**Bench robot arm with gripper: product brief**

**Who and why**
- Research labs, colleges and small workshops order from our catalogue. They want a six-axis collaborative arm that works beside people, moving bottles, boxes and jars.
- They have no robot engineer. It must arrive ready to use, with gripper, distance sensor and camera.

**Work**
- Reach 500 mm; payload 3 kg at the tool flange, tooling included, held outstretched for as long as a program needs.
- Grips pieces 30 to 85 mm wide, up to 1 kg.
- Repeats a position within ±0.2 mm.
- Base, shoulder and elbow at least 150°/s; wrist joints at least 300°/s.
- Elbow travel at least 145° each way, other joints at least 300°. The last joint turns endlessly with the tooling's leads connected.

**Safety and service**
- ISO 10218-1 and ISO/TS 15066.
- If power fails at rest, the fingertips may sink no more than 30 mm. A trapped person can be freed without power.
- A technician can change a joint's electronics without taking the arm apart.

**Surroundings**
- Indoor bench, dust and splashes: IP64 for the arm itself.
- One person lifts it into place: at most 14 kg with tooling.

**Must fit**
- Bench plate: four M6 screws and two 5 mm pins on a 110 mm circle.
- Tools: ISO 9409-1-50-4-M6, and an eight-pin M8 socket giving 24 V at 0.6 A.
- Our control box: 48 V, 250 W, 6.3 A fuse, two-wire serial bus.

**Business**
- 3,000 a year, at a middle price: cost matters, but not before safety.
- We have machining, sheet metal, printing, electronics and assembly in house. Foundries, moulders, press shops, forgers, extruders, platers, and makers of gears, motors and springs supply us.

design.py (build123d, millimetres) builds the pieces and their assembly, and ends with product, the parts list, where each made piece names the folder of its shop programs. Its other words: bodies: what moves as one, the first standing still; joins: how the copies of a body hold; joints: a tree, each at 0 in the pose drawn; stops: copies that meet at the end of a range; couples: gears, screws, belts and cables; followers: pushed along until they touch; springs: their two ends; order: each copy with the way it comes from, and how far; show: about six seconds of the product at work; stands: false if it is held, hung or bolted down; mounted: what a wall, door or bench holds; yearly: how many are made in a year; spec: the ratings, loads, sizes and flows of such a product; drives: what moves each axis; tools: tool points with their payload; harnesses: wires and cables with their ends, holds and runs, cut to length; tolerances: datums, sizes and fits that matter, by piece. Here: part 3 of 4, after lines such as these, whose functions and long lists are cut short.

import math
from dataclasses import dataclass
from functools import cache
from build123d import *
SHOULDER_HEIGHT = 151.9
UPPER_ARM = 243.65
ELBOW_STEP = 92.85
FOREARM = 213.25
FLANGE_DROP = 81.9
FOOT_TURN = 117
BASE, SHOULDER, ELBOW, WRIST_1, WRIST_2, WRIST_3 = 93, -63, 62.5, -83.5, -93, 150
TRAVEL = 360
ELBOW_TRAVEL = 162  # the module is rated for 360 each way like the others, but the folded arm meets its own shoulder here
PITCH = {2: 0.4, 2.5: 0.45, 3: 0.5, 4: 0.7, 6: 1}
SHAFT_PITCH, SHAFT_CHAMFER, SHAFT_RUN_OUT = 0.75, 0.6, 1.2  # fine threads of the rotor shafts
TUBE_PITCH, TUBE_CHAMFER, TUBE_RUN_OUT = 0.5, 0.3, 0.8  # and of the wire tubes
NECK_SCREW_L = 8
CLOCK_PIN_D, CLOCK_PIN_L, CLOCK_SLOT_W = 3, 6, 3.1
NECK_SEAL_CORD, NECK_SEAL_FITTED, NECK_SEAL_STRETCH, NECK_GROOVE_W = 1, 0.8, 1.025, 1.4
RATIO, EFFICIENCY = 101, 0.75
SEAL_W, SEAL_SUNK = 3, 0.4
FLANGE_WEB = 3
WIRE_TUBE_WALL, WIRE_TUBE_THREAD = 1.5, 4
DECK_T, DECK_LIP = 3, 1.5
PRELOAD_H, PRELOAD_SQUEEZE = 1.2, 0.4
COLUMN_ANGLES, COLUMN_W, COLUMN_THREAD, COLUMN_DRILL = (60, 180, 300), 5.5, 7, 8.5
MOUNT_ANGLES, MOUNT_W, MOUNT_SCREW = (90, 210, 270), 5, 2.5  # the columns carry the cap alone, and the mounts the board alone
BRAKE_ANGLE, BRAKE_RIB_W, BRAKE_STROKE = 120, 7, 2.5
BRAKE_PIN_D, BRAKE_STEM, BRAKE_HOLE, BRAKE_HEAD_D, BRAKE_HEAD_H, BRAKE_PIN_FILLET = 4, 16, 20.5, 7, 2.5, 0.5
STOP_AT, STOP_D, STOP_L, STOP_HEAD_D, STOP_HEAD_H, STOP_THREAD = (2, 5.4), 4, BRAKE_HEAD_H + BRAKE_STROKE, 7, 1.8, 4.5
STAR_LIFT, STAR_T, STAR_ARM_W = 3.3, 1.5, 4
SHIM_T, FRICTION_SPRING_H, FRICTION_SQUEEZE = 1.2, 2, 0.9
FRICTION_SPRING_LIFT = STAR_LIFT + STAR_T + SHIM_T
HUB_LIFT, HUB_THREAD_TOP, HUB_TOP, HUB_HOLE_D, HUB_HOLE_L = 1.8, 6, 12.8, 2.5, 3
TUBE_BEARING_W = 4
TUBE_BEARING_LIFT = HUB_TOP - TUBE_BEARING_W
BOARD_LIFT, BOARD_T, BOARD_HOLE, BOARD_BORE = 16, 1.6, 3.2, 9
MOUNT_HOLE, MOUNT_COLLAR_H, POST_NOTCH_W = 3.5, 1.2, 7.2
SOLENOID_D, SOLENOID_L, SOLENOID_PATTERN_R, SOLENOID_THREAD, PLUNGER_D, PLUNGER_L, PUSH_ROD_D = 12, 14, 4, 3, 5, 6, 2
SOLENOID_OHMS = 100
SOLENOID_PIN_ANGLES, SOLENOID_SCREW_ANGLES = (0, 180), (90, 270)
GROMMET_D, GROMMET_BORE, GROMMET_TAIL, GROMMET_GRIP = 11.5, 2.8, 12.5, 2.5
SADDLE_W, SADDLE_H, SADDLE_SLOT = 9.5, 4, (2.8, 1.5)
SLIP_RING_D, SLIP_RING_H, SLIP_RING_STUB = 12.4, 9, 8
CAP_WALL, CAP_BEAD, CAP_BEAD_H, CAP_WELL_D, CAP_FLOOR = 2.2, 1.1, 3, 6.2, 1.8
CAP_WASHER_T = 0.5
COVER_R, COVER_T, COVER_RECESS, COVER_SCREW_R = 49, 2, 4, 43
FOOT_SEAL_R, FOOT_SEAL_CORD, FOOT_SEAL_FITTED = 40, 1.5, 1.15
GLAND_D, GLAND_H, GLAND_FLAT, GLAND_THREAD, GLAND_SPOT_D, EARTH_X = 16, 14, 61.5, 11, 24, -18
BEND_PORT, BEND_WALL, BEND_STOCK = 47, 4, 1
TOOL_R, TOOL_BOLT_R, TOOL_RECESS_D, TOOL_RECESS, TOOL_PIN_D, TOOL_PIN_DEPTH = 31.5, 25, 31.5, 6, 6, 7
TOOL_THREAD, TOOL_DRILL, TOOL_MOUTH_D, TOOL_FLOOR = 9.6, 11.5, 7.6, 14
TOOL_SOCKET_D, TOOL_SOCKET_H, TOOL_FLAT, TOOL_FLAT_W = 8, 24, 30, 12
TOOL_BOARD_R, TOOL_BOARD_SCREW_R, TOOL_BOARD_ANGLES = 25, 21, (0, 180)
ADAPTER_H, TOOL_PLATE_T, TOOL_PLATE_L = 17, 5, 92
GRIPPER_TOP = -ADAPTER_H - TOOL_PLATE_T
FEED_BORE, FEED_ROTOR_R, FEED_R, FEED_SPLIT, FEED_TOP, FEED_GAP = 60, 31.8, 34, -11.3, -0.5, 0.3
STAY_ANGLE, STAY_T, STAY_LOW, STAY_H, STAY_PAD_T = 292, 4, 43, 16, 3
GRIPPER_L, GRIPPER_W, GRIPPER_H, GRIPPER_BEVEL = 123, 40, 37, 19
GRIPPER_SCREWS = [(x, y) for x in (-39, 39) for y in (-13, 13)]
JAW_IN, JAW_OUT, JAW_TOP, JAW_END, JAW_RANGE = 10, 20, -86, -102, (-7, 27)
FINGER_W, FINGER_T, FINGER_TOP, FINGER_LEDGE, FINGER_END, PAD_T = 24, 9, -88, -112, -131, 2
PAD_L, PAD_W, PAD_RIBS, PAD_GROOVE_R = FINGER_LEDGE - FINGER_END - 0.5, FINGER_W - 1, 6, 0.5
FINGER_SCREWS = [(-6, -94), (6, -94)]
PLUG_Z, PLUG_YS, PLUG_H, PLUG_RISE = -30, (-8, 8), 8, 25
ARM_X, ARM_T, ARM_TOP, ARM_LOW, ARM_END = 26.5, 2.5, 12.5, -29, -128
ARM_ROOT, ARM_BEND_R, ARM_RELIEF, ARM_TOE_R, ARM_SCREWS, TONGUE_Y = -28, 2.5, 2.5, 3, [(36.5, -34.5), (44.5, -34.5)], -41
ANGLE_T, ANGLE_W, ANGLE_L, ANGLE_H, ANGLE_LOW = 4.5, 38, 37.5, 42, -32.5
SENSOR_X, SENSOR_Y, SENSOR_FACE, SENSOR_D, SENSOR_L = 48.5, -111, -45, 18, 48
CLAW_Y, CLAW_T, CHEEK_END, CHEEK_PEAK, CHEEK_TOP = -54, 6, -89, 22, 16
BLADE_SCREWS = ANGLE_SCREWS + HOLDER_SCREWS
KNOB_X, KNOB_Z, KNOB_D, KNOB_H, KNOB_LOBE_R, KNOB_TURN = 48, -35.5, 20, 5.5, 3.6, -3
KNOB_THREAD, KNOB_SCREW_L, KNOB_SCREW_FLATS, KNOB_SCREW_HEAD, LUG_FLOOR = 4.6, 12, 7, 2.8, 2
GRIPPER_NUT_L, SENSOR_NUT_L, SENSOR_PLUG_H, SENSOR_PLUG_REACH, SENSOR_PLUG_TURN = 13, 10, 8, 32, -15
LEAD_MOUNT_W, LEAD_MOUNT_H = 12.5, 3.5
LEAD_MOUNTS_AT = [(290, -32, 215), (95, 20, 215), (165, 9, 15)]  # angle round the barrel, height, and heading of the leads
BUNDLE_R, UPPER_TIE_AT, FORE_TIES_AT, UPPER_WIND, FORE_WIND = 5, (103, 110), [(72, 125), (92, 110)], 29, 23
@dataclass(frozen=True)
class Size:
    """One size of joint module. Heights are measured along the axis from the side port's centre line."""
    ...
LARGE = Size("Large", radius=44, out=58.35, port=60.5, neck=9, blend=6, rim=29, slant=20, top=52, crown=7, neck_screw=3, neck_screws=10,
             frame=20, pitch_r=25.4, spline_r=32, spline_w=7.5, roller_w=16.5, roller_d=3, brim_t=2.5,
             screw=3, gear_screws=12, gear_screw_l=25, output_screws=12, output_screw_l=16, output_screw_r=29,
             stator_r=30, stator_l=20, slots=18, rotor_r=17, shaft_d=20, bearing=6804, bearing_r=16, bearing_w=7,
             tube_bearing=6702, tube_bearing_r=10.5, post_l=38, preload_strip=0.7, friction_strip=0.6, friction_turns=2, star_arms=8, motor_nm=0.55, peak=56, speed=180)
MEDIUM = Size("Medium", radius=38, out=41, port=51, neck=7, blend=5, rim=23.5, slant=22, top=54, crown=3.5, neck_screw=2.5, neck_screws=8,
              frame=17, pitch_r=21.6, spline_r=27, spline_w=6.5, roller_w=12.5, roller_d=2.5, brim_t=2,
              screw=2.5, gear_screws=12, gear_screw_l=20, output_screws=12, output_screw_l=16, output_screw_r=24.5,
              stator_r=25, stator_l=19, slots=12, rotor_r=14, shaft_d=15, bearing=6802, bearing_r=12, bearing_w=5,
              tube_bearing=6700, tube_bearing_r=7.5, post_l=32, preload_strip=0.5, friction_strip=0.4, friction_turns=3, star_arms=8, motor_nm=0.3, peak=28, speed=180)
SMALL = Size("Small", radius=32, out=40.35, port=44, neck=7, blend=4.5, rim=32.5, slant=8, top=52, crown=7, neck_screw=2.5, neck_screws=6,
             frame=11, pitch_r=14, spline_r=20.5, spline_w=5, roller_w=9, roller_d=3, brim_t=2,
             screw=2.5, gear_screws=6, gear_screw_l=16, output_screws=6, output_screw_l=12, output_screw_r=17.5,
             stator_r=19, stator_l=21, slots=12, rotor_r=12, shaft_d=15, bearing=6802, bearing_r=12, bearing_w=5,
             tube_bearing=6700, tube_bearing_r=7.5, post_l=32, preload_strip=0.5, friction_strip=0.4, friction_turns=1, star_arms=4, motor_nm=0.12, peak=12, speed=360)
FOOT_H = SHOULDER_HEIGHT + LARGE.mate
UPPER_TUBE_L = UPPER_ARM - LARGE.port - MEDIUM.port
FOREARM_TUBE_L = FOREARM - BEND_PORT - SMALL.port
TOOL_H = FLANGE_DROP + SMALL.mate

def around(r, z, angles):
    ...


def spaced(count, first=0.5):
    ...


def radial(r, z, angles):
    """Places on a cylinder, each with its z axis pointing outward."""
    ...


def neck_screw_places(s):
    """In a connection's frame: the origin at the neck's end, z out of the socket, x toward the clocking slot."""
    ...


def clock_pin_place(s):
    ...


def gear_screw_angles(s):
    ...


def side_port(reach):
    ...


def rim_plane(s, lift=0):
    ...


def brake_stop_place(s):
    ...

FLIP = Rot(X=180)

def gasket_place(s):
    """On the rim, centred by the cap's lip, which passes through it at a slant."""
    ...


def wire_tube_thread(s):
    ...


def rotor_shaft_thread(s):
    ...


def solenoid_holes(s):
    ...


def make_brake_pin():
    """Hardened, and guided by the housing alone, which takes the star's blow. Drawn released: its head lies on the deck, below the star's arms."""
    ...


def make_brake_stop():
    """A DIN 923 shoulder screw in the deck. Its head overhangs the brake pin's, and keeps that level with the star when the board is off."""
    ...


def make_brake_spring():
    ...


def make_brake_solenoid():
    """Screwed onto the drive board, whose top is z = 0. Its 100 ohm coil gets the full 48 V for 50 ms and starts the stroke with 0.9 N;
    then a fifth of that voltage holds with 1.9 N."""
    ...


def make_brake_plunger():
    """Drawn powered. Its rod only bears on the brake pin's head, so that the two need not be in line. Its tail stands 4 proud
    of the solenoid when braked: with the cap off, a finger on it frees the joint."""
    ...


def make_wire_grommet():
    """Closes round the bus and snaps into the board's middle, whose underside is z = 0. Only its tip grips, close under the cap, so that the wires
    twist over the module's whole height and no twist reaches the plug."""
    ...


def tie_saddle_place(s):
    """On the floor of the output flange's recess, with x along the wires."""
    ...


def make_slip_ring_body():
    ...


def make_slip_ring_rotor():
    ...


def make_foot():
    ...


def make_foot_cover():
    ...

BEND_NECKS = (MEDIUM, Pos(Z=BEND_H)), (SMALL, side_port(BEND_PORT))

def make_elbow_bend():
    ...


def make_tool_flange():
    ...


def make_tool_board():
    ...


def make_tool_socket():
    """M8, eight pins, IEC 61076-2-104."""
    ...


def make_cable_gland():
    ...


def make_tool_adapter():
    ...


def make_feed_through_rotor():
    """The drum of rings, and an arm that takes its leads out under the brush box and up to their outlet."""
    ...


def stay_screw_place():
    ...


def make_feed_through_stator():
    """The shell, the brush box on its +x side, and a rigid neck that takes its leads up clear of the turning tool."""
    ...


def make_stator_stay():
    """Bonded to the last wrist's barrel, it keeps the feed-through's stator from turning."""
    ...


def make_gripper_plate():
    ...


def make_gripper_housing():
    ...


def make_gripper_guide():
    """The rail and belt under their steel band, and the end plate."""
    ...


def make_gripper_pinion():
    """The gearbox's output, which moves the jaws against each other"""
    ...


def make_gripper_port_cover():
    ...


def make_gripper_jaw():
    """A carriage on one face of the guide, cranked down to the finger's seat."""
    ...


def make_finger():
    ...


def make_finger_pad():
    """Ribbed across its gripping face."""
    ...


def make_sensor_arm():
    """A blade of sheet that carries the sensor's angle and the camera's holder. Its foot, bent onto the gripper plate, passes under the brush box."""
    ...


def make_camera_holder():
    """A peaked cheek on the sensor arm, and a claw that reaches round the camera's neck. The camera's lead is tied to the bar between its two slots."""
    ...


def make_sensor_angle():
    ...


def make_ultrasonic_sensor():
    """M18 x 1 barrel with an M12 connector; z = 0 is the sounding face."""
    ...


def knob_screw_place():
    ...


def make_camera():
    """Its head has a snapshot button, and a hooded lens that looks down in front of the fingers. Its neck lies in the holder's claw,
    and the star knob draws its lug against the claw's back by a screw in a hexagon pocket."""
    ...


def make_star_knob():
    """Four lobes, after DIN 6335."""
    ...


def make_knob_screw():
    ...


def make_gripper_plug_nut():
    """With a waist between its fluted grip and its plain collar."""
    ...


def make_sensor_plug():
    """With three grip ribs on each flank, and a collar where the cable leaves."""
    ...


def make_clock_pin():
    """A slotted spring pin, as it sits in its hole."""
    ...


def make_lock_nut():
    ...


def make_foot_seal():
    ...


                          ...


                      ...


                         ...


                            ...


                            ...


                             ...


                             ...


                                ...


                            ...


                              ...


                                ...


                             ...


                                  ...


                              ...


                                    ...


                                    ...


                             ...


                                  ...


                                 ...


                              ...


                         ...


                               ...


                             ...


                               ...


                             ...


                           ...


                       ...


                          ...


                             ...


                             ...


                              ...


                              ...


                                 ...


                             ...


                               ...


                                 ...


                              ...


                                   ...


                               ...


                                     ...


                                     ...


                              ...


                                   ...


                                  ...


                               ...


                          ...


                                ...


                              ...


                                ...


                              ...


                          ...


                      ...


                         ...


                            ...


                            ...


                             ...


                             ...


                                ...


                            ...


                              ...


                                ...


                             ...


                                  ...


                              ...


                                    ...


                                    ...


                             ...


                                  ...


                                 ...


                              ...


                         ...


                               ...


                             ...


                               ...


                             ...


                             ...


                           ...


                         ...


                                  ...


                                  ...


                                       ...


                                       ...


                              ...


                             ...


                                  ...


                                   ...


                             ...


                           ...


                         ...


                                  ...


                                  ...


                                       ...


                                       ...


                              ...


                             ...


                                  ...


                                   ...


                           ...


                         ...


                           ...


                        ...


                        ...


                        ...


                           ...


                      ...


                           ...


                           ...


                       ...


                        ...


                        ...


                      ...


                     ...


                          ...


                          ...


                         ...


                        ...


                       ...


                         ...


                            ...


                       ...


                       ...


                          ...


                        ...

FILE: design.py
# ---------------------------------------------------------------- where the pieces stand

@dataclass(frozen=True, eq=False)
class Module:
    """One axis: the frames of its housing and of its output, and the links that these belong to."""
    name: str
    size: Size
    housing: Location
    output: Location
    housing_link: str
    output_link: str
    angle: float


def behind(output, s):
    """The frame of the housing whose side port takes this output."""
    return output * Pos(Z=s.mate) * side_port(s.port).inverse()


FOOT = Rot(Z=FOOT_TURN)
OUTPUT_1 = FOOT * Pos(Z=SHOULDER_HEIGHT)
HOUSING_1 = OUTPUT_1 * Rot(Z=BASE - 180)
OUTPUT_2 = HOUSING_1 * side_port(LARGE.port) * Pos(Z=-LARGE.mate)
HOUSING_2 = OUTPUT_2 * Rot(Z=SHOULDER + 90)
UPPER = HOUSING_2 * side_port(LARGE.port)
HOUSING_3 = HOUSING_2 * Pos(X=UPPER_ARM) * Rot(Z=180)
OUTPUT_3 = HOUSING_3 * Rot(Z=ELBOW - 180)
BEND = OUTPUT_3 * Pos(Z=-ELBOW_STEP)
FORE = BEND * side_port(BEND_PORT)
HOUSING_4 = BEND * Pos(X=FOREARM) * Rot(Y=180)
OUTPUT_4 = HOUSING_4 * Rot(Z=-WRIST_1 - 90)
HOUSING_5 = behind(OUTPUT_4, SMALL)
OUTPUT_5 = HOUSING_5 * Rot(Z=-WRIST_2)
HOUSING_6 = behind(OUTPUT_5, SMALL)
OUTPUT_6 = HOUSING_6 * Rot(Z=-WRIST_3)
TOOL = OUTPUT_6 * Pos(Z=-FLANGE_DROP)

MODULES = [Module("base", LARGE, HOUSING_1, OUTPUT_1, "link 1", "foot", BASE),
           Module("shoulder", LARGE, HOUSING_2, OUTPUT_2, "upper arm", "link 1", SHOULDER),
           Module("elbow", MEDIUM, HOUSING_3, OUTPUT_3, "upper arm", "forearm", ELBOW),
           Module("wrist 1", SMALL, HOUSING_4, OUTPUT_4, "forearm", "link 4", WRIST_1),
           Module("wrist 2", SMALL, HOUSING_5, OUTPUT_5, "link 4", "link 5", WRIST_2),
           Module("wrist 3", SMALL, HOUSING_6, OUTPUT_6, "link 5", "tool", WRIST_3)]
NECKS = [(LARGE, FOOT * Pos(Z=FOOT_H), "foot"), *[(m.size, m.housing * side_port(m.size.port), m.housing_link) for m in MODULES[:3]],
         *[(s, BEND * neck, "forearm") for s, neck in BEND_NECKS],
         *[(m.size, m.housing * side_port(m.size.port), m.housing_link) for m in MODULES[3:]], (SMALL, TOOL * Pos(Z=TOOL_H), "tool")]

COVER = FOOT * Pos(Z=COVER_RECESS - COVER_T)
GLAND = FOOT * radial(GLAND_FLAT, GLAND_H, [0])[0]
TIE_SADDLES = [OUTPUT_1 * Rot(Z=90) * tie_saddle_place(LARGE), OUTPUT_3 * Rot(Z=180) * tie_saddle_place(MEDIUM)]
TOOL_SOCKET = TOOL * radial(TOOL_FLAT, TOOL_SOCKET_H, [90])[0]
JAWS = [TOOL, TOOL * Rot(Z=180)]
GRIPPER_PLUGS = [TOOL * Pos(GRIPPER_L / 2 + 2, y, PLUG_Z) * side_port(0) for y in PLUG_YS]
SENSOR = TOOL * Pos(SENSOR_X, SENSOR_Y, SENSOR_FACE)
SENSOR_PLUG = SENSOR * Pos(Z=SENSOR_L + SENSOR_NUT_L) * Rot(Z=SENSOR_PLUG_TURN)
KNOB = TOOL * Pos(KNOB_X, CLAW_Y, KNOB_Z) * Rot(X=90) * Rot(Z=KNOB_TURN)
STAY = HOUSING_6 * Rot(Z=STAY_ANGLE) * Pos(Z=-FLANGE_DROP)
LEAD_MOUNTS = [housing * radial(SMALL.radius, z, [angle])[0] * Rot(Z=180 - heading)
               for housing, (angle, z, heading) in zip((HOUSING_4, HOUSING_5, HOUSING_5), LEAD_MOUNTS_AT)]
UPPER_TIE = UPPER * Pos(Z=UPPER_TIE_AT[0]) * Rot(Z=UPPER_TIE_AT[1])
FORE_TIES = [FORE * Pos(Z=z) * Rot(Z=angle) for z, angle in FORE_TIES_AT]


def modules(which):
    """The modules of one size, or of one shaft."""
    return [m for m in MODULES if which in (m.size, m.size.shaft_d)]


def necks(s):
    return [place for size, place, _ in NECKS if size is s]


def on_deck(m, lift=0):
    return m.housing * Pos(Z=m.size.deck + lift)


def on_columns(m, z, angles=COLUMN_ANGLES):
    return [m.housing * p for p in around(m.size.column_r, z, angles)]


def at_brake(m, lift=0):
    return on_deck(m, lift) * Rot(Z=BRAKE_ANGLE) * Pos(X=m.size.brake_r)


def copies(piece, places):
    return [place * piece for place in places]


if __name__ == "__main__":
    assembly = Compound(children=[
        FOOT * make_foot(),  # Foot-1
        Pos(Z=COVER_RECESS + FOOT_SEAL_FITTED / 2) * make_foot_seal(),  # Foot seal-1
        COVER * make_foot_cover(),  # Foot cover-1
        *copies(make_cover_screw(), [COVER * p * FLIP for p in around(COVER_SCREW_R, 0, spaced(4))]),  # Cover screw
        COVER * Pos(X=EARTH_X) * FLIP * make_earth_screw(),  # Earth screw-1
        COVER * Pos(EARTH_X, 0, COVER_T) * make_earth_nut(),  # Earth nut-1
        GLAND * make_cable_gland(),  # Cable gland-1
        UPPER * make_upper_arm_tube(),  # Upper arm tube-1
        BEND * make_elbow_bend(),  # Elbow bend-1
        FORE * make_forearm_tube(),  # Forearm tube-1

        *copies(make_large_housing(), [m.housing for m in modules(LARGE)]),  # Large housing
        *copies(make_large_cap(), [m.housing for m in modules(LARGE)]),  # Large cap
        *copies(make_large_stator(), [m.housing for m in modules(LARGE)]),  # Large stator
        *copies(make_large_magnet_rotor(), [m.housing for m in modules(LARGE)]),  # Large magnet rotor
        *copies(make_large_rotor_shaft(), [m.housing for m in modules(LARGE)]),  # Large rotor shaft
        *copies(make_large_bearing_plate(), [m.housing for m in modules(LARGE)]),  # Large bearing plate
        *copies(make_large_wave_generator(), [m.housing for m in modules(LARGE)]),  # Large wave generator
        *copies(make_large_flexspline(), [m.housing for m in modules(LARGE)]),  # Large flexspline
        *copies(make_large_roller_outer_ring(), [m.housing for m in modules(LARGE)]),  # Large roller outer ring
        *copies(make_large_roller_inner_ring(), [m.output for m in modules(LARGE)]),  # Large roller inner ring
        *copies(make_large_circular_spline(), [m.output for m in modules(LARGE)]),  # Large circular spline
        *copies(make_large_output_flange(), [m.output for m in modules(LARGE)]),  # Large output flange
        *copies(make_large_wire_tube(), [m.output for m in modules(LARGE)]),  # Large wire tube
        *copies(make_large_output_seal(), [m.housing for m in modules(LARGE)]),  # Large output seal
        *copies(make_large_gasket(), [m.housing * gasket_place(LARGE) for m in modules(LARGE)]),  # Large gasket

        *copies(make_large_slide_ring(), [m.output * Pos(Z=LARGE.mate) for m in modules(LARGE)]),  # Large slide ring
        *copies(make_large_brake_star(), [on_deck(m, STAR_LIFT) * Rot(Z=BRAKE_ANGLE + 180 / m.size.star_arms) for m in modules(LARGE)]),  # Large brake star
        *copies(make_large_friction_spring(), [on_deck(m, FRICTION_SPRING_LIFT) for m in modules(LARGE)]),  # Large friction spring
        *copies(make_large_drive_board(), [on_deck(m, BOARD_LIFT) for m in modules(LARGE)]),  # Large drive board
        *copies(make_large_gear_screw(), [m.housing * p * FLIP for m in modules(LARGE) for p in around(LARGE.gear_screw_r, LARGE.gear_face, gear_screw_angles(LARGE))]),  # Large gear screw
        *copies(make_large_output_screw(), [m.output * p * FLIP for m in modules(LARGE) for p in around(LARGE.output_screw_r, LARGE.spline_end - FLANGE_WEB, spaced(LARGE.output_screws))]),  # Large output screw
        *copies(make_large_wire_guard(), [on_deck(m) for m in modules(LARGE)]),  # Large wire guard
        *copies(make_large_neck_seal(), [neck * Pos(Z=-LARGE.groove_at) for neck in necks(LARGE)]),  # Large neck seal
        *copies(make_large_flat_ring(), necks(LARGE)),  # Large flat ring
        *copies(make_large_neck_screw(), [neck * p for neck in necks(LARGE) for p in neck_screw_places(LARGE)]),  # Large neck screw

        *copies(make_medium_housing(), [m.housing for m in modules(MEDIUM)]),  # Medium housing
        *copies(make_medium_cap(), [m.housing for m in modules(MEDIUM)]),  # Medium cap
        *copies(make_medium_stator(), [m.housing for m in modules(MEDIUM)]),  # Medium stator
        *copies(make_medium_magnet_rotor(), [m.housing for m in modules(MEDIUM)]),  # Medium magnet rotor
        *copies(make_medium_rotor_shaft(), [m.housing for m in modules(MEDIUM)]),  # Medium rotor shaft
        *copies(make_medium_bearing_plate(), [m.housing for m in modules(MEDIUM)]),  # Medium bearing plate
        *copies(make_medium_wave_generator(), [m.housing for m in modules(MEDIUM)]),  # Medium wave generator
        *copies(make_medium_flexspline(), [m.housing for m in modules(MEDIUM)]),  # Medium flexspline
        *copies(make_medium_roller_outer_ring(), [m.housing for m in modules(MEDIUM)]),  # Medium roller outer ring
        *copies(make_medium_roller_inner_ring(), [m.output for m in modules(MEDIUM)]),  # Medium roller inner ring
        *copies(make_medium_circular_spline(), [m.output for m in modules(MEDIUM)]),  # Medium circular spline
        *copies(make_medium_output_flange(), [m.output for m in modules(MEDIUM)]),  # Medium output flange
        *copies(make_medium_wire_tube(), [m.output for m in modules(MEDIUM)]),  # Medium wire tube
        *copies(make_medium_output_seal(), [m.housing for m in modules(MEDIUM)]),  # Medium output seal
        *copies(make_medium_gasket(), [m.housing * gasket_place(MEDIUM) for m in modules(MEDIUM)]),  # Medium gasket
        *copies(make_medium_slide_ring(), [m.output * Pos(Z=MEDIUM.mate) for m in modules(MEDIUM)]),  # Medium slide ring
        *copies(make_medium_brake_star(), [on_deck(m, STAR_LIFT) * Rot(Z=BRAKE_ANGLE + 180 / m.size.star_arms) for m in modules(MEDIUM)]),  # Medium brake star
        *copies(make_medium_friction_spring(), [on_deck(m, FRICTION_SPRING_LIFT) for m in modules(MEDIUM)]),  # Medium friction spring
        *copies(make_medium_drive_board(), [on_deck(m, BOARD_LIFT) for m in modules(MEDIUM)]),  # Medium drive board
        *copies(make_medium_gear_screw(), [m.housing * p * FLIP for m in modules(MEDIUM) for p in around(MEDIUM.gear_screw_r, MEDIUM.gear_face, gear_screw_angles(MEDIUM))]),  # Medium gear screw
        *copies(make_medium_output_screw(), [m.output * p * FLIP for m in modules(MEDIUM) for p in around(MEDIUM.output_screw_r, MEDIUM.spline_end - FLANGE_WEB, spaced(MEDIUM.output_screws))]),  # Medium output screw
        *copies(make_medium_wire_guard(), [on_deck(m) for m in modules(MEDIUM)]),  # Medium wire guard
        *copies(make_medium_neck_seal(), [neck * Pos(Z=-MEDIUM.groove_at) for neck in necks(MEDIUM)]),  # Medium neck seal
        *copies(make_medium_flat_ring(), necks(MEDIUM)),  # Medium flat ring
        *copies(make_medium_neck_screw(), [neck * p for neck in necks(MEDIUM) for p in neck_screw_places(MEDIUM)]),  # Medium neck screw

        *copies(make_small_housing(), [m.housing for m in modules(SMALL)]),  # Small housing
        *copies(make_small_cap(), [m.housing for m in modules(SMALL)]),  # Small cap
        *copies(make_small_stator(), [m.housing for m in modules(SMALL)]),  # Small stator
        *copies(make_small_magnet_rotor(), [m.housing for m in modules(SMALL)]),  # Small magnet rotor
        *copies(make_small_rotor_shaft(), [m.housing for m in modules(SMALL)]),  # Small rotor shaft
        *copies(make_small_bearing_plate(), [m.housing for m in modules(SMALL)]),  # Small bearing plate
        *copies(make_small_wave_generator(), [m.housing for m in modules(SMALL)]),  # Small wave generator
        *copies(make_small_flexspline(), [m.housing for m in modules(SMALL)]),  # Small flexspline
        *copies(make_small_roller_outer_ring(), [m.housing for m in modules(SMALL)]),  # Small roller outer ring
        *copies(make_small_roller_inner_ring(), [m.output for m in modules(SMALL)]),  # Small roller inner ring
        *copies(make_small_circular_spline(), [m.output for m in modules(SMALL)]),  # Small circular spline
        *copies(make_small_output_flange(), [m.output for m in modules(SMALL)]),  # Small output flange
        *copies(make_small_wire_tube(), [m.output for m in modules(SMALL)]),  # Small wire tube
        *copies(make_small_output_seal(), [m.housing for m in modules(SMALL)]),  # Small output seal
        *copies(make_small_gasket(), [m.housing * gasket_place(SMALL) for m in modules(SMALL)]),  # Small gasket
        *copies(make_small_slide_ring(), [m.output * Pos(Z=SMALL.mate) for m in modules(SMALL)]),  # Small slide ring
        *copies(make_small_brake_star(), [on_deck(m, STAR_LIFT) * Rot(Z=BRAKE_ANGLE + 180 / m.size.star_arms) for m in modules(SMALL)]),  # Small brake star
        *copies(make_small_friction_spring(), [on_deck(m, FRICTION_SPRING_LIFT) for m in modules(SMALL)]),  # Small friction spring
        *copies(make_small_drive_board(), [on_deck(m, BOARD_LIFT) for m in modules(SMALL)]),  # Small drive board
        *copies(make_small_gear_screw(), [m.housing * p * FLIP for m in modules(SMALL) for p in around(SMALL.gear_screw_r, SMALL.gear_face, gear_screw_angles(SMALL))]),  # Small gear screw
        *copies(make_small_output_screw(), [m.output * p * FLIP for m in modules(SMALL) for p in around(SMALL.output_screw_r, SMALL.spline_end - FLANGE_WEB, spaced(SMALL.output_screws))]),  # Small output screw
        *copies(make_small_wire_guard(), [on_deck(m) for m in modules(SMALL)]),  # Small wire guard
        *copies(make_small_neck_seal(), [neck * Pos(Z=-SMALL.groove_at) for neck in necks(SMALL)]),  # Small neck seal
        *copies(make_small_flat_ring(), necks(SMALL)),  # Small flat ring
        *copies(make_small_neck_screw(), [neck * p for neck in necks(SMALL) for p in neck_screw_places(SMALL)]),  # Small neck screw

        *copies(make_bearing_inner_ring_20(), [m.housing * Pos(Z=z) for m in modules(20) for z in (m.size.front_bearing, m.size.rear_bearing)]),  # Bearing inner ring 20
        *copies(make_bearing_outer_ring_20(), [m.housing * Pos(Z=z) for m in modules(20) for z in (m.size.front_bearing, m.size.rear_bearing)]),  # Bearing outer ring 20
        *copies(make_preload_spring_20(), [on_deck(m, -DECK_LIP - PRELOAD_H) for m in modules(20)]),  # Preload spring 20
        *copies(make_thrust_collar_20(), [on_deck(m) for m in modules(20)]),  # Thrust collar 20
        *copies(make_friction_shim_20(), [on_deck(m, STAR_LIFT + STAR_T) for m in modules(20)]),  # Friction shim 20
        *copies(make_encoder_hub_20(), [on_deck(m) for m in modules(20)]),  # Encoder hub 20
        *copies(make_wire_bush_20(), [m.output * Pos(Z=m.size.mate - m.size.spigot_l) for m in modules(20)]),  # Wire bush 20
        *copies(make_tube_bearing_inner_ring_20(), [on_deck(m, TUBE_BEARING_LIFT) for m in modules(20)]),  # Tube bearing inner ring 20
        *copies(make_tube_bearing_outer_ring_20(), [on_deck(m, TUBE_BEARING_LIFT) for m in modules(20)]),  # Tube bearing outer ring 20
        *copies(make_motor_encoder_ring_20(), [on_deck(m) for m in modules(20)]),  # Motor encoder ring 20
        *copies(make_output_encoder_ring_20(), [on_deck(m) for m in modules(20)]),  # Output encoder ring 20

        *copies(make_bearing_inner_ring_15(), [m.housing * Pos(Z=z) for m in modules(15) for z in (m.size.front_bearing, m.size.rear_bearing)]),  # Bearing inner ring 15
        *copies(make_bearing_outer_ring_15(), [m.housing * Pos(Z=z) for m in modules(15) for z in (m.size.front_bearing, m.size.rear_bearing)]),  # Bearing outer ring 15
        *copies(make_preload_spring_15(), [on_deck(m, -DECK_LIP - PRELOAD_H) for m in modules(15)]),  # Preload spring 15
        *copies(make_thrust_collar_15(), [on_deck(m) for m in modules(15)]),  # Thrust collar 15
        *copies(make_friction_shim_15(), [on_deck(m, STAR_LIFT + STAR_T) for m in modules(15)]),  # Friction shim 15
        *copies(make_encoder_hub_15(), [on_deck(m) for m in modules(15)]),  # Encoder hub 15
        *copies(make_wire_bush_15(), [m.output * Pos(Z=m.size.mate - m.size.spigot_l) for m in modules(15)]),  # Wire bush 15
        *copies(make_tube_bearing_inner_ring_15(), [on_deck(m, TUBE_BEARING_LIFT) for m in modules(15)]),  # Tube bearing inner ring 15
        *copies(make_tube_bearing_outer_ring_15(), [on_deck(m, TUBE_BEARING_LIFT) for m in modules(15)]),  # Tube bearing outer ring 15
        *copies(make_motor_encoder_ring_15(), [on_deck(m) for m in modules(15)]),  # Motor encoder ring 15
        *copies(make_output_encoder_ring_15(), [on_deck(m) for m in modules(15)]),  # Output encoder ring 15

        *copies(make_clock_pin(), [neck * clock_pin_place(s) * FLIP for s, neck, _ in NECKS]),  # Clock pin
        *copies(make_brake_solenoid(), [at_brake(m, BOARD_LIFT + BOARD_T) for m in MODULES]),  # Brake solenoid
        *copies(make_brake_plunger(), [at_brake(m, BOARD_LIFT + BOARD_T) for m in MODULES]),  # Brake plunger
        *copies(make_solenoid_screw(), [on_deck(m, BOARD_LIFT) * p * FLIP for m in MODULES for p in solenoid_holes(m.size)["screw"]]),  # Solenoid screw
        *copies(make_wire_grommet(), [on_deck(m, BOARD_LIFT) for m in MODULES[:-1]]),  # Wire grommet
        *copies(make_tie_saddle(), TIE_SADDLES),  # Tie saddle
        *copies(make_brake_pin(), [at_brake(m) for m in MODULES]),  # Brake pin
        *copies(make_brake_stop(), [m.housing * brake_stop_place(m.size) for m in MODULES]),  # Brake stop
        *copies(make_brake_spring(), [at_brake(m, -BRAKE_HOLE) for m in MODULES]),  # Brake spring
        *copies(make_board_standoff(), [p for m in MODULES for p in on_columns(m, m.size.deck, MOUNT_ANGLES)]),  # Board standoff
        *copies(make_board_screw(), [p for m in MODULES for p in on_columns(m, m.size.board_top, MOUNT_ANGLES)]),  # Board screw
        *copies(make_cap_post_38(), [p for m in modules(20) for p in on_columns(m, m.size.deck)]),  # Cap post 38
        *copies(make_cap_post_32(), [p for m in modules(15) for p in on_columns(m, m.size.deck)]),  # Cap post 32
        *copies(make_sealing_washer(), [p for m in MODULES for p in on_columns(m, m.size.post_top + CAP_FLOOR)]),  # Sealing washer
        *copies(make_cap_screw(), [p for m in MODULES for p in on_columns(m, m.size.post_top + CAP_FLOOR + CAP_WASHER_T)]),  # Cap screw
        HOUSING_6 * Pos(Z=SMALL.board_top) * make_slip_ring_body(),  # Slip ring body-1
        HOUSING_6 * Pos(Z=SMALL.board_top) * make_slip_ring_rotor(),  # Slip ring rotor-1
        HOUSING_6 * Pos(Z=SMALL.board_top - SLIP_RING_STUB) * make_slip_ring_bush(),  # Slip ring bush-1

        TOOL * make_tool_flange(),  # Tool flange-1
        TOOL * Pos(Z=TOOL_FLOOR) * make_tool_board(),  # Tool board-1
        *copies(make_cover_screw(), [TOOL * p for p in around(TOOL_BOARD_SCREW_R, TOOL_FLOOR + BOARD_T, TOOL_BOARD_ANGLES)]),  # Cover screw
        TOOL_SOCKET * make_tool_socket(),  # Tool socket-1

        TOOL * Pos(0, TOOL_BOLT_R, -6) * make_tool_pin(),  # Tool pin-1
        TOOL * make_tool_adapter(),  # Tool adapter-1
        TOOL * make_feed_through_rotor(),  # Feed-through rotor-1
        STAY * make_feed_through_stator(),  # Feed-through stator-1
        STAY * make_stator_stay(),  # Stator stay-1
        STAY * stay_screw_place() * Pos(Z=STAY_T) * make_stay_screw(),  # Stay screw-1
        TOOL * Pos(Z=GRIPPER_TOP) * make_gripper_plate(),  # Gripper plate-1
        *copies(make_adapter_screw(), [TOOL * p * FLIP for p in around(TOOL_BOLT_R, GRIPPER_TOP, spaced(4))]),  # Adapter screw
        TOOL * make_gripper_housing(),  # Gripper housing-1
        TOOL * make_gripper_guide(),  # Gripper guide-1
        TOOL * make_gripper_pinion(),  # Gripper pinion-1
        TOOL * make_gripper_port_cover(),  # Gripper port cover-1
        *copies(make_tooling_screw(), [TOOL * Pos(x, y, -ADAPTER_H) for x, y in GRIPPER_SCREWS]),  # Tooling screw
        JAWS[0] * make_gripper_jaw(),  # Right gripper jaw-1
        JAWS[1] * make_gripper_jaw(),  # Left gripper jaw-1
        JAWS[0] * make_finger(),  # Pale finger-1
        JAWS[1] * make_finger(),  # Green finger-1
        *copies(make_finger_pad(), [jaw * Pos(JAW_OUT, 0, FINGER_END + PAD_L / 2) * Rot(Y=90) for jaw in JAWS]),  # Finger pad
        *copies(make_finger_screw(), [jaw * Pos(JAW_OUT + FINGER_T - 3.5, y, z) * Rot(Y=90) for jaw in JAWS for y, z in FINGER_SCREWS]),  # Finger screw
        *copies(make_gripper_plug_nut(), GRIPPER_PLUGS),  # Gripper plug nut
        *copies(make_gripper_plug(), [p * Pos(Z=GRIPPER_NUT_L) for p in GRIPPER_PLUGS]),  # Gripper plug
        TOOL * make_sensor_arm(),  # Sensor arm-1
        *copies(make_tooling_screw(), [TOOL * Pos(x, y, ARM_T - ADAPTER_H) for x, y in ARM_SCREWS]),  # Tooling screw
        TOOL * make_sensor_angle(),  # Sensor angle-1
        *copies(make_angle_screw(), [TOOL * Pos(ARM_X + ANGLE_T, y, z) * Rot(Y=90) for y, z in BLADE_SCREWS]),  # Angle screw
        *copies(make_lock_nut(), [TOOL * Pos(ARM_X - ARM_T, y, z) * Rot(Y=-90) for y, z in BLADE_SCREWS]),  # Lock nut
        SENSOR * make_ultrasonic_sensor(),  # Ultrasonic sensor-1
        *copies(make_sensor_nut(), [SENSOR * Pos(Z=z - SENSOR_FACE) for z in (ANGLE_LOW + ANGLE_T, ANGLE_LOW - 4)]),  # Sensor nut
        SENSOR * Pos(Z=SENSOR_L) * make_sensor_plug_nut(),  # Sensor plug nut-1
        SENSOR_PLUG * make_sensor_plug(),  # Sensor plug-1
        TOOL * make_camera_holder(),  # Camera holder-1
        TOOL * make_camera(),  # Camera-1
        KNOB * make_star_knob(),  # Star knob-1
        TOOL * knob_screw_place() * make_knob_screw(),  # Knob screw-1
        UPPER_TIE * make_upper_arm_tie(),  # Upper arm tie-1
        *copies(make_forearm_tie(), FORE_TIES),  # Forearm tie
        *copies(make_lead_mount(), LEAD_MOUNTS),  # Lead mount
    ])


# ---------------------------------------------------------------- the product

GREY, BLUE, BRIGHT, RUBBER = "#5a5c5b paint", "#7fadd4 plastic", "aluminium", "black rubber"
WROUGHT = "aluminium 6061-T6"
GRIPPER = "servo parallel gripper with gearbox, 68 mm stroke, 50 N, 24 V 0.5 A"
SOLENOID = f"tubular push solenoid {SOLENOID_D} x {SOLENOID_L} with through rod, {BRAKE_STROKE} mm stroke, {SOLENOID_OHMS} ohm, pulsed at 48 V, 1 W holding"
SLIP_RING = "capsule slip ring 12.4 mm, 4 ways, 2 A 60 V"
FEED_THROUGH = f"through-bore slip ring {FEED_BORE} x {2 * FEED_R}, 14 gold ways, 2 A 60 V, for 100 Mbit Ethernet and USB 2.0, with leads"


def spot(frame, x=0, y=0, z=0):
    return [round(v, 3) for v in (frame * Pos(x, y, z)).position]


def way(frame, x=0, y=0, z=0):
    return [round(v, 6) for v in (frame * Pos(x, y, z)).position - frame.position]


def thread(male, d, place, start, end, pitch=None):
    return {"male": male, "d": d, "pitch": pitch or PITCH[d], "from": spot(place, z=start), "to": spot(place, z=end)}


def tapped(d, places, depth, pitch=None):
    return [thread(False, d, place, 0, -depth, pitch) for place in places]


def spigot_threads(s, neck):
    return [thread(False, s.neck_screw, neck * p, s.socket_r - s.neck_r, -NECK_SCREW_L - 1) for p in neck_screw_places(s)]


pieces, joins, joints, couples, followers, drives, stops, springs, order = {}, [], [], [], [], [], [], [], []
bodies = {link: [] for link in ("foot", "link 1", "upper arm", "forearm", "link 4", "link 5", "tool")}
counted = {}


def made(name, material, finish, folder=None, **more):
    pieces[name] = {"folder": folder or name.lower().replace(" ", "_"), "material": material, "finish": finish, **more}


def bought(name, what, **more):
    pieces[name] = {"bought": what, **more}


def take(name, body, count=None):
    """The next copies of a piece, which belong to this body."""
    first = counted.get(name, 0)
    counted[name] = first + (count or 1)
    names = [f"{name}-{k + 1}" for k in range(first, counted[name])]
    bodies.setdefault(body, []).extend(names)
    return names if count else names[0]


def put(names, direction=None, travel=120):
    step = {"put": names if isinstance(names, list) else [names]}
    return {**step, "from": direction, "travel": travel} if direction else step


def list_size(s, gear_grams, motor_grams):
    n = s.name
    # The gears are made to order, with roller rings to suit the housings.
    gear = f"strain wave reducer, hat type, size {s.frame}, {RATIO}:1, with crossed roller bearing"
    motor = f"frameless brushless motor {2 * s.stator_r} x {s.stator_l}, 48 V, {s.motor_nm} Nm"
    made(f"{n} housing", "aluminium A380", GREY,
         threads=tapped(s.screw, around(s.gear_screw_r, s.web_top, gear_screw_angles(s)), s.web_top - s.web)
         + tapped(3, [*around(s.column_r, s.deck, COLUMN_ANGLES), brake_stop_place(s)], COLUMN_THREAD)
         + tapped(MOUNT_SCREW, around(s.column_r, s.deck, MOUNT_ANGLES), COLUMN_THREAD))
    made(f"{n} cap", "PC-ABS", BLUE)
    made(f"{n} gasket", "foam", RUBBER)
    made(f"{n} flat ring", "rubber NBR", RUBBER)
    made(f"{n} slide ring", "PTFE", "#77797a plastic")
    made(f"{n} output flange", "stainless steel 303", "stainless steel", threads=spigot_threads(s, Pos(Z=s.mate))
         + [thread(False, 2 * s.tube_thread_r, Pos(Z=s.tube_end), WIRE_TUBE_THREAD, TUBE_RUN_OUT, TUBE_PITCH)])
    made(f"{n} wire tube", WROUGHT, BRIGHT, threads=[thread(True, 2 * s.tube_thread_r, Pos(), *wire_tube_thread(s), TUBE_PITCH)])
    made(f"{n} rotor shaft", "alloy steel 42CrMo4", "steel", threads=[thread(True, s.shaft_d, Pos(), *rotor_shaft_thread(s), SHAFT_PITCH)])
    made(f"{n} wire guard", "PA6", "black plastic")
    made(f"{n} bearing plate", WROUGHT, BRIGHT)
    made(f"{n} brake star", "spring steel", "blackened steel")
    made(f"{n} drive board", "FR4", "green plastic")
    for part, grams in zip(("roller outer ring", "roller inner ring", "flexspline", "circular spline", "wave generator"), gear_grams):
        bought(f"{n} {part}", gear, finish="steel", material="steel", grams=grams)
    pieces[f"{n} roller inner ring"]["threads"] = tapped(s.screw, [p * FLIP for p in around(s.output_screw_r, s.gear_face, spaced(s.output_screws))], s.roller_w - 0.5)
    bought(f"{n} stator", motor, finish="copper", grams=motor_grams[0])
    bought(f"{n} magnet rotor", motor, finish="nickel", grams=motor_grams[1])
    bought(f"{n} output seal", f"rotary lip seal {2 * s.seal_r} x {2 * s.seal_seat_r} x {SEAL_W} NBR", finish=RUBBER, material="rubber NBR")
    bought(f"{n} neck seal", f"ORING {math.floor(2 * s.groove_r / NECK_SEAL_STRETCH)}x{NECK_SEAL_CORD}")
    nested = f", {s.friction_turns} turns nested" * (s.friction_turns > 1)
    bought(f"{n} friction spring", f"wave spring washer for a {2 * s.clutch_r:g} mm shaft, {s.friction_strip} thick{nested}", finish="steel", material="spring steel", flexible=True)
    bought(f"{n} gear screw", f"ISO4762 M{s.screw}x{s.gear_screw_l}")
    bought(f"{n} output screw", f"ISO4762 M{s.screw}x{s.output_screw_l}")
    bought(f"{n} neck screw", f"ISO10642 M{s.neck_screw}x{NECK_SCREW_L}")


def list_shaft(s):
    d = s.shaft_d
    made(f"Thrust collar {d}", "free-cutting steel 11SMnPb30", "steel")
    made(f"Encoder hub {d}", WROUGHT, BRIGHT, threads=[thread(False, d, Pos(), HUB_LIFT, HUB_THREAD_TOP, SHAFT_PITCH)])
    made(f"Wire bush {d}", "acetal (POM)", "white plastic")
    bought(f"Bearing inner ring {d}", f"BEARING {s.bearing}")
    bought(f"Bearing outer ring {d}", f"BEARING {s.bearing}")
    bought(f"Preload spring {d}", f"wave spring washer for a {2 * s.bearing_r} mm bore, {s.preload_strip} thick", finish="steel", material="spring steel", flexible=True)
    for part in ("inner", "outer"):
        bought(f"Tube bearing {part} ring {d}", f"sealed ball bearing {s.tube_bearing}-2RS, {2 * s.tube_r:g} x {2 * s.tube_bearing_r:g} x {TUBE_BEARING_W}",
               finish="steel", material="steel")
    bought(f"Friction shim {d}", f"shim washer DIN 988 {2 * s.clutch_r:g} x {2 * s.shim_r:g} x {SHIM_T}", finish="steel", material="steel")
    bought(f"Motor encoder ring {d}", f"reflective absolute code disc {2 * s.disc_bore_r:g} x {2 * s.disc_r:g} for iC-PZ", finish="chrome", material="aluminium")
    bought(f"Output encoder ring {d}", f"magnetic nonius ring {2 * s.tube_r:g} x {2 * s.ring_r:g} on a steel plate, 32 pole pairs, for iC-MU", finish="#3a332f plastic", grams=5)


def list_standoff(name, d, length, collar=0):
    bought(name, f"hexagon spacer M{d} x {length}, male and female" + ", with centring collar" * bool(collar), finish="brass", material="brass",
           threads=[thread(True, d, Pos(), 0, -6), thread(False, d, Pos(Z=length + collar), 0, -8)])


def list_module(m):
    """One servo module: its bodies, joins, joints and drive, and the group in which it is built and tested."""
    s, n, d = m.size, m.size.name, m.size.shaft_d
    link, out, rotor, latch, clutch = m.housing_link, m.output_link, f"{m.name} rotor", f"{m.name} brake pin", f"{m.name} brake slip"
    armature = f"{m.name} brake plunger"
    shell, coils, plate, hat, outer, seal, board, guard = (take(f"{n} {part}", link) for part in (
        "housing", "stator", "bearing plate", "flexspline", "roller outer ring", "output seal", "drive board", "wire guard"))
    inner, spline, flange, tube, slider = (take(f"{n} {part}", out) for part in ("roller inner ring", "circular spline", "output flange", "wire tube", "slide ring"))
    shaft, magnets, cam, friction = (take(f"{n} {part}", rotor) for part in ("rotor shaft", "magnet rotor", "wave generator", "friction spring"))
    star = take(f"{n} brake star", clutch)
    collar, shim, hub, motor_ring = (take(f"{part} {d}", rotor) for part in ("Thrust collar", "Friction shim", "Encoder hub", "Motor encoder ring"))
    races, cups = take(f"Bearing inner ring {d}", rotor, 2), take(f"Bearing outer ring {d}", link, 2)
    output_ring, solenoid, pin, spring = take(f"Output encoder ring {d}", out), take("Brake solenoid", link), take("Brake pin", latch), take("Brake spring", link)
    plunger, tube_race, tube_cup = take("Brake plunger", armature), take(f"Tube bearing inner ring {d}", out), take(f"Tube bearing outer ring {d}", rotor)
    stop, bush = take("Brake stop", link), take(f"Wire bush {d}", out)
    up, down = way(m.housing, z=1), way(m.housing, z=-1)

    joins.extend([[coils, shell, "glue"], [magnets, shaft, "glue"], [cam, shaft, "press"], [seal, shell, "press"], [plate, shell, "press"], [tube_cup, hub, "press"],
                  [motor_ring, hub, "glue"], [output_ring, tube, "glue"], [solenoid, board, "solder"], [bush, flange, "press"], *[[race, shaft, "press"] for race in races]])

    stands_on_output = s is LARGE
    axis = {"at": spot(m.housing, z=s.gear_face), "axis": down if s is SMALL else up}
    limit = ELBOW_TRAVEL if s is MEDIUM else TRAVEL
    travel = {} if m is MODULES[-1] else {"range": [-limit - m.angle, limit - m.angle]}
    joints.append({"name": m.name, "type": "hinge", "on": out if stands_on_output else link, "moves": link if stands_on_output else out, **axis, **travel})
    joints.append({"name": rotor, "type": "hinge", "on": link, "moves": rotor, **axis})
    joints.append({"name": clutch, "type": "hinge", "on": rotor, "moves": clutch, "at": spot(on_deck(m, STAR_LIFT)), "axis": up,
                   "holds_by": [shim, star]})  # the star turns with the rotor, and slips only when the pin stops it at speed
    stroke = {"type": "slide", "on": link, "axis": up, "range": [0, BRAKE_STROKE]}
    joints.append({"name": armature, "moves": armature, "at": spot(at_brake(m, BOARD_LIFT + BOARD_T + SOLENOID_L / 2)), **stroke,
                   "holds_by": [solenoid, plunger]})  # held down only while the coil has current
    joints.append({"name": latch, "moves": latch, "at": spot(at_brake(m, -BRAKE_STEM / 2)), **stroke})
    followers.append({"joint": latch, "between": [pin, plunger], "toward": 1})
    stops.extend([{"joint": latch, "at": 0, "between": [pin, shell]}, {"joint": latch, "at": BRAKE_STROKE, "between": [pin, stop]},
                  {"joint": armature, "at": BRAKE_STROKE, "between": [plunger, solenoid]}])
    springs.append({"copy": spring, "from": [link, spot(at_brake(m, -BRAKE_HOLE))], "to": [latch, spot(at_brake(m, -BRAKE_STEM))]})
    couples.append({"follows": rotor, "drive": m.name, "ratio": -RATIO if stands_on_output else RATIO, "between": [cam, hat if stands_on_output else spline], "unit": True})
    drives.append({"joint": m.name, "by": [coils, magnets], "rated": s.rated, "peak": s.peak, "speed": s.speed, "brake": True})

    order.extend([
        {"group": f"{m.name} shaft", "steps": [put(shaft), put(magnets, up), put([races[0], cups[0]], down), put([races[1], cups[1]], up)]},
        {"group": f"{m.name} hub", "steps": [put(hub), put([tube_race, tube_cup], up, 20)]},
        {"group": f"{m.name} wire tube", "steps": [put(tube), put(output_ring, down)]},
        {"group": f"{m.name} board", "steps": [put(board), put([solenoid, plunger], up, 30), put(take("Solenoid screw", link, 2), down, 30)]},
        {"group": m.name, "steps": [
            put(shell), put(coils, down), put(take(f"Preload spring {d}", link), down), put(f"@{m.name} shaft", down), put(plate, down),
            put(hat, down), put([outer, inner], down), put(take(f"{n} gear screw", link, s.gear_screws), down), put(spline, down),
            put(cam, down),  # into the flexspline's open end, turning slowly; the press bears on its hub, and the shaft's rear end on a live centre
            put(spring, up), put(pin, up), put(stop, up), put(collar, up), put(star, up), put(shim, up), put(friction, up),
            put(f"@{m.name} hub", up),  # the wave generator is held against the spanner, and then turned to measure the brake's slip
            put(seal, down), put(flange, down), put(take(f"{n} output screw", out, s.output_screws), down), put(bush, down),
            put(motor_ring, up), put(f"@{m.name} wire tube", up), put(take("Board standoff", link, 3), up), put(take(f"Cap post {s.post_l}", link, 3), up),
            put(guard, up), put(f"@{m.name} board", up), put(take("Board screw", link, 3), up), put(slider, down)]}])
    return {"board": board, "stator": coils, "tube": tube, "guard": guard}


def fasten_neck(index, last):
    """The screws of one connection, each driven toward the axis, and the flat ring that is pulled over them."""
    s, neck, link = NECKS[index]
    order.extend(put(take(f"{s.name} neck screw", link), way(neck * p, z=1), 15) for p in neck_screw_places(s))
    band = take(f"{s.name} flat ring", link)
    joins.append([band, last, "press"])  # an endless ring, stretched over the housing and drawn at its free size
    order.append({"put": [band], "in_place": "opened"})


def dress_spigot(index, spigot):
    """The steps that press a connection's pin into its spigot and stretch the O-ring into its groove."""
    s, neck, link = NECKS[index]
    pin, seal = f"Clock pin-{index + 1}", f"{s.name} neck seal-{sum(size is s for size, _, _ in NECKS[:index + 1])}"
    bodies[link] += [pin, seal]
    joins.append([pin, spigot, "press"])
    return [put(pin, way(neck, x=1), 15), {"put": [seal], "in_place": "opened"}]


def steps_of(group):
    return next(step["steps"] for step in order if step.get("group") == group)


list_size(LARGE, (205, 135, 50, 62, 85), (270, 60))
list_size(MEDIUM, (112, 84, 30, 38, 60), (175, 36))
list_size(SMALL, (75, 52, 25, 25, 18), (100, 20))
list_shaft(LARGE)
list_shaft(SMALL)
list_standoff("Board standoff", MOUNT_SCREW, BOARD_LIFT, MOUNT_COLLAR_H)
list_standoff("Cap post 38", 3, LARGE.post_l)
list_standoff("Cap post 32", 3, SMALL.post_l)
made("Foot", WROUGHT, BRIGHT, threads=tapped(3, [p * FLIP for p in around(COVER_SCREW_R, COVER_RECESS, spaced(4))], COLUMN_THREAD)
     + tapped(GLAND_D, radial(GLAND_FLAT, GLAND_H, [0]), GLAND_THREAD, 1.5))
made("Foot cover", "aluminium 5052-H32", BRIGHT)
made("Upper arm tube", WROUGHT, BRIGHT, threads=spigot_threads(LARGE, Pos()) + spigot_threads(MEDIUM, Pos(Z=UPPER_TUBE_L) * FLIP))
made("Forearm tube", WROUGHT, BRIGHT, threads=spigot_threads(SMALL, Pos()) + spigot_threads(SMALL, Pos(Z=FOREARM_TUBE_L) * FLIP))
made("Elbow bend", "aluminium A356", GREY)
made("Brake pin", "alloy steel 42CrMo4", "steel")
made("Brake spring", "spring steel", "steel")
made("Tool flange", WROUGHT, BRIGHT, threads=tapped(6, [p * FLIP for p in around(TOOL_BOLT_R, 0, spaced(4))], TOOL_THREAD)
     + tapped(3, around(TOOL_BOARD_SCREW_R, TOOL_FLOOR, TOOL_BOARD_ANGLES), COLUMN_THREAD) + tapped(TOOL_SOCKET_D, radial(TOOL_FLAT, TOOL_SOCKET_H, [90]), 5, 1))

made("Tool board", "FR4", "green plastic")
made("Tool adapter", WROUGHT, BRIGHT)
made("Gripper plate", WROUGHT, BRIGHT, threads=tapped(4, [Pos(x, y, TOOL_PLATE_T) for x, y in ARM_SCREWS], TOOL_PLATE_T))
made("Pale finger", "PETG", "#c9ced0 plastic", "finger")
made("Green finger", "PETG", "#148a32 plastic", "finger")
made("Finger pad", "rubber NBR", RUBBER)
made("Sensor arm", "aluminium 5052-H32", BRIGHT)
made("Camera holder", "PETG", "#d6d2b8 plastic")
made("Stator stay", "PETG", "#5a5c5b plastic")
made("Sensor angle", "PETG", "#c8281e plastic")
bought("Clock pin", f"slotted roll pin {CLOCK_PIN_D} x {CLOCK_PIN_L}, ISO 8752", finish="blackened steel", material="spring steel")
bought("Solenoid screw", "ISO4762 M2x4")
bought("Board screw", f"ISO4762 M{MOUNT_SCREW}x6")
bought("Brake stop", f"shoulder screw DIN 923 M3 x {STOP_L:g}", finish="zinc steel", material="steel", threads=[thread(True, 3, Pos(), 0, -STOP_THREAD)])
bought("Wire grommet", f"slit rubber sleeve grommet {GROMMET_BORE} x {BOARD_BORE} x {BOARD_T} with a long tail", finish=RUBBER, material="rubber NBR")
bought("Tie saddle", f"cable tie mount {SADDLE_W} x {SADDLE_W}, for bonding", finish="white plastic", material="PA66")
bought("Sealing washer", f"nylon sealing washer 3 x 5.8 x {CAP_WASHER_T}", finish="black plastic", material="PA66")
bought("Foot seal", f"ORING {2 * (FOOT_SEAL_R - FOOT_SEAL_CORD):g}x{FOOT_SEAL_CORD}")
bought("Slip ring bush", "rubber bush 5.8 x 7.2 x 3", finish=RUBBER, material="rubber NBR")
bought("Lock nut", "ISO10511 M4")
bought("Cap screw", "ISO7380 M3x8", finish="stainless steel")
bought("Cover screw", "ISO7380 M3x6")
bought("Earth screw", "ISO7380 M3x8", finish="zinc steel")
bought("Earth nut", "ISO4032 M3")
bought("Cable gland", f"GLAND M{GLAND_D}")
bought("Tool pin", "ISO2338 6x12")
bought("Adapter screw", "ISO10642 M6x30")
bought("Tooling screw", "ISO4762 M4x10", finish="zinc steel")
bought("Finger screw", "ISO4762 M3x12")
bought("Angle screw", "ISO7380 M4x14", finish="zinc steel")
bought("Brake solenoid", SOLENOID, finish="zinc steel", grams=9,
       threads=tapped(2, [p * FLIP for p in around(SOLENOID_PATTERN_R, 0, SOLENOID_SCREW_ANGLES)], SOLENOID_THREAD))
bought("Brake plunger", SOLENOID, finish="steel", material="steel", grams=1.5)
bought("Slip ring body", SLIP_RING, finish="black plastic", grams=3)
bought("Slip ring rotor", SLIP_RING, finish="black plastic", grams=1)
bought("Feed-through rotor", FEED_THROUGH, finish=BRIGHT, grams=30)
bought("Feed-through stator", FEED_THROUGH, finish=BRIGHT, grams=20, threads=tapped(3, [stay_screw_place()], 5))
bought("Stay screw", "ISO4762 M3x8")
bought("Lead mount", f"cable tie mount {LEAD_MOUNT_W} x {LEAD_MOUNT_W}, for bonding", finish="black plastic", material="PA66")
bought("Tool socket", "M8 panel connector, 8 pins, 30 V 1.5 A", finish="nickel", grams=5, threads=[thread(True, TOOL_SOCKET_D, Pos(), 0, -5, 1)])
bought("Gripper housing", GRIPPER, finish="#857d74 paint", grams=350, threads=tapped(4, [Pos(x, y, GRIPPER_TOP) for x, y in GRIPPER_SCREWS], 9))
bought("Gripper guide", GRIPPER, finish="stainless steel", grams=150)
bought("Gripper pinion", GRIPPER, finish="steel", material="steel", grams=1.5)
bought("Gripper port cover", GRIPPER, finish="black plastic", grams=1)
for side in ("Right", "Left"):
    bought(f"{side} gripper jaw", GRIPPER, finish="#857d74 paint", grams=24,
           threads=tapped(3, [Pos(JAW_OUT, y, z) * Rot(Y=90) for y, z in FINGER_SCREWS], JAW_OUT - JAW_IN))
bought("Gripper plug", "angled M8 plug, 4 pins", finish="#3a9058 plastic", grams=7)
bought("Gripper plug nut", "angled M8 plug, 4 pins", finish="nickel", grams=4, threads=[thread(False, 8, Pos(), 0, 7, 1)])
pieces["Gripper housing"]["threads"] += [thread(True, 8, Pos(GRIPPER_L / 2, y, PLUG_Z) * Rot(Y=90), 2, 9, 1) for y in PLUG_YS]
bought("Ultrasonic sensor", "ultrasonic distance sensor M18, 24 V 20 mA", finish="nickel", grams=25,
       threads=[thread(True, SENSOR_D, Pos(), 0, SENSOR_L - 8, 1), thread(True, 12, Pos(), SENSOR_L, SENSOR_L + 8, 1)])
bought("Sensor nut", "sensor lock nut M18 x 1", finish="nickel", material="brass", threads=[thread(False, SENSOR_D, Pos(), 0, 4, 1)])
bought("Sensor plug", "angled M12 plug, 4 pins", finish="#e0b810 plastic", grams=8)
bought("Sensor plug nut", "angled M12 plug, 4 pins", finish="nickel", grams=5, threads=[thread(False, 12, Pos(), 0, 8, 1)])
bought("Camera", "USB camera 30 mm, 5 V 1 W", finish="black plastic", grams=20)
bought("Star knob", f"star knob {KNOB_D} with brass bush M4", finish="#d6d2b8 plastic", grams=2, threads=[thread(False, 4, Pos(), 0, KNOB_THREAD)])
bought("Knob screw", f"ISO4017 M4x{KNOB_SCREW_L}")
for name, length in (("Upper arm tie", 300), ("Forearm tie", 250)):
    bought(name, f"cable tie {length} x 4", finish="white plastic", material="PA66", flexible=True)

inside = [list_module(m) for m in MODULES]
for module, index, number in zip(MODULES, (0, 1, 4, 7, 8, 9), (1, 2, 1, 1, 2, 3)):
    steps_of(module.name).extend(dress_spigot(index, f"{module.size.name} output flange-{number}"))
for module in (MODULES[0], MODULES[2]):
    saddle = take("Tie saddle", module.output_link)
    joins.append([saddle, f"{module.size.name} output flange-1", "glue"])
    steps_of(module.name).append(put(saddle, way(module.housing, z=-1), 30))
for module in MODULES[:-1]:
    steps_of(module.name).append(put(take("Wire grommet", module.housing_link), way(module.housing, z=1), 30))
# The wire tube turns the slip ring through a rubber bush, which takes up their offset and pulls out when the board is changed.
steps_of("wrist 3").extend([
    {"group": "slip ring", "steps": [put([take("Slip ring body", "link 5"), take("Slip ring rotor", "tool")]), put(take("Slip ring bush", "tool"), way(HOUSING_6, z=-1), 10)]},
    put("@slip ring", way(HOUSING_6, z=1), 40)])
joins += [["Slip ring body-1", inside[5]["board"], "glue"], *[["Slip ring bush-1", other, "press"] for other in ("Slip ring rotor-1", inside[5]["tube"])]]


def connect(index, what, socket, spigot_comes=True):
    """Brings the next part of the arm into the socket or onto the spigot that is there, and fastens it."""
    order.append(put(what, way(NECKS[index][1], z=1 if spigot_comes else -1), 25))
    fasten_neck(index, socket)


# The arm, from the foot up. Every thread in metal but the cap screws' gets medium threadlocker, which also seals neck screws, wire tubes and earth screw.
order += [put(take("Foot", "foot")), put(take("Cable gland", "foot"), way(GLAND, z=1), 20)]
connect(0, "@base", "Foot-1")
connect(1, "@shoulder", "Large housing-1")
order.append({"group": "upper tube", "steps": [put(take("Upper arm tube", "upper arm")), *dress_spigot(2, "Upper arm tube-1"), *dress_spigot(3, "Upper arm tube-1")]})
connect(2, "@upper tube", "Large housing-2")
connect(3, "@elbow", "Medium housing-1", spigot_comes=False)
connect(4, take("Elbow bend", "forearm"), "Elbow bend-1", spigot_comes=False)
order.append({"group": "forearm tube", "steps": [put(take("Forearm tube", "forearm")), *dress_spigot(5, "Forearm tube-1"), *dress_spigot(6, "Forearm tube-1")]})
connect(5, "@forearm tube", "Elbow bend-1")
connect(6, "@wrist 1", "Small housing-1", spigot_comes=False)
connect(7, "@wrist 2", "Small housing-2", spigot_comes=False)
connect(8, "@wrist 3", "Small housing-3", spigot_comes=False)
cover_screws, earth_screw = take("Cover screw", "foot", 4), take("Earth screw", "foot")
tool_up, tool_down, tool_right, tool_left, tool_front = way(TOOL, z=1), way(TOOL, z=-1), way(TOOL, x=1), way(TOOL, x=-1), way(TOOL, y=-1)
order.append({"group": "tool flange", "steps": [put(take("Tool flange", "tool")), put(take("Tool board", "tool"), tool_up, 40),
                                                put(take("Cover screw", "tool", 2), tool_up, 40), put(take("Tool socket", "tool"), way(TOOL_SOCKET, z=1), 15)]})
connect(9, "@tool flange", "Tool flange-1", spigot_comes=False)

# Covers
order += [{"group": "foot cover", "steps": [put(take("Foot cover", "foot")), put(earth_screw, [0, 0, -1], 15), put(take("Earth nut", "foot"), [0, 0, 1], 15)]},
          put(take("Foot seal", "foot"), [0, 0, -1], 20), put("@foot cover", [0, 0, -1], 20), put(cover_screws, [0, 0, -1], 20)]
for module in MODULES:
    lid, foam = (take(f"{module.size.name} {part}", module.housing_link) for part in ("cap", "gasket"))
    order += [{"group": f"{module.name} cap", "steps": [put(lid), put(foam, way(module.housing * rim_plane(module.size).location, z=-1), 20)]},
              *[put(what, way(module.housing, z=1), 50)
                for what in (f"@{module.name} cap", take("Sealing washer", module.housing_link, 3), take("Cap screw", module.housing_link, 3))]]


def from_beside(screw, x, y):
    """A screw that is brought in beside the wrist and dropped into its hole."""
    return {"put": [screw], "path": [way(TOOL, z=16), way(TOOL, x, y)]}


# Gripper, fingers, sensor and camera
jaws = [take("Right gripper jaw", "right jaw"), take("Left gripper jaw", "left jaw")]
order += [put(take("Tool pin", "tool"), tool_down, 15), put(take("Tool adapter", "tool"), tool_down, 20),
          put([take("Feed-through rotor", "tool"), take("Feed-through stator", "link 5")], tool_down, 25),
          put(take("Stator stay", "link 5"), way(STAY, x=0.2, y=-1), 25), put(take("Stay screw", "link 5"), way(STAY, y=-1), 15),
          put(take("Gripper plate", "tool"), tool_down, 20), put(take("Adapter screw", "tool", 4), tool_down, 40),
          put([take(f"Gripper {part}", "tool") for part in ("housing", "guide", "port cover")] + [take("Gripper pinion", "pinion"), *jaws], tool_down, 20),
          *[from_beside(take("Tooling screw", "tool"), 3 * x, 3 * y) for x, y in GRIPPER_SCREWS]]
joins += [["Feed-through rotor-1", "Tool adapter-1", "glue"], ["Stator stay-1", "Small housing-3", "glue"]]
joins.append(["Tool pin-1", "Tool adapter-1", "press"])  # an m6 pin in H7, kept in by the floors of its two holes
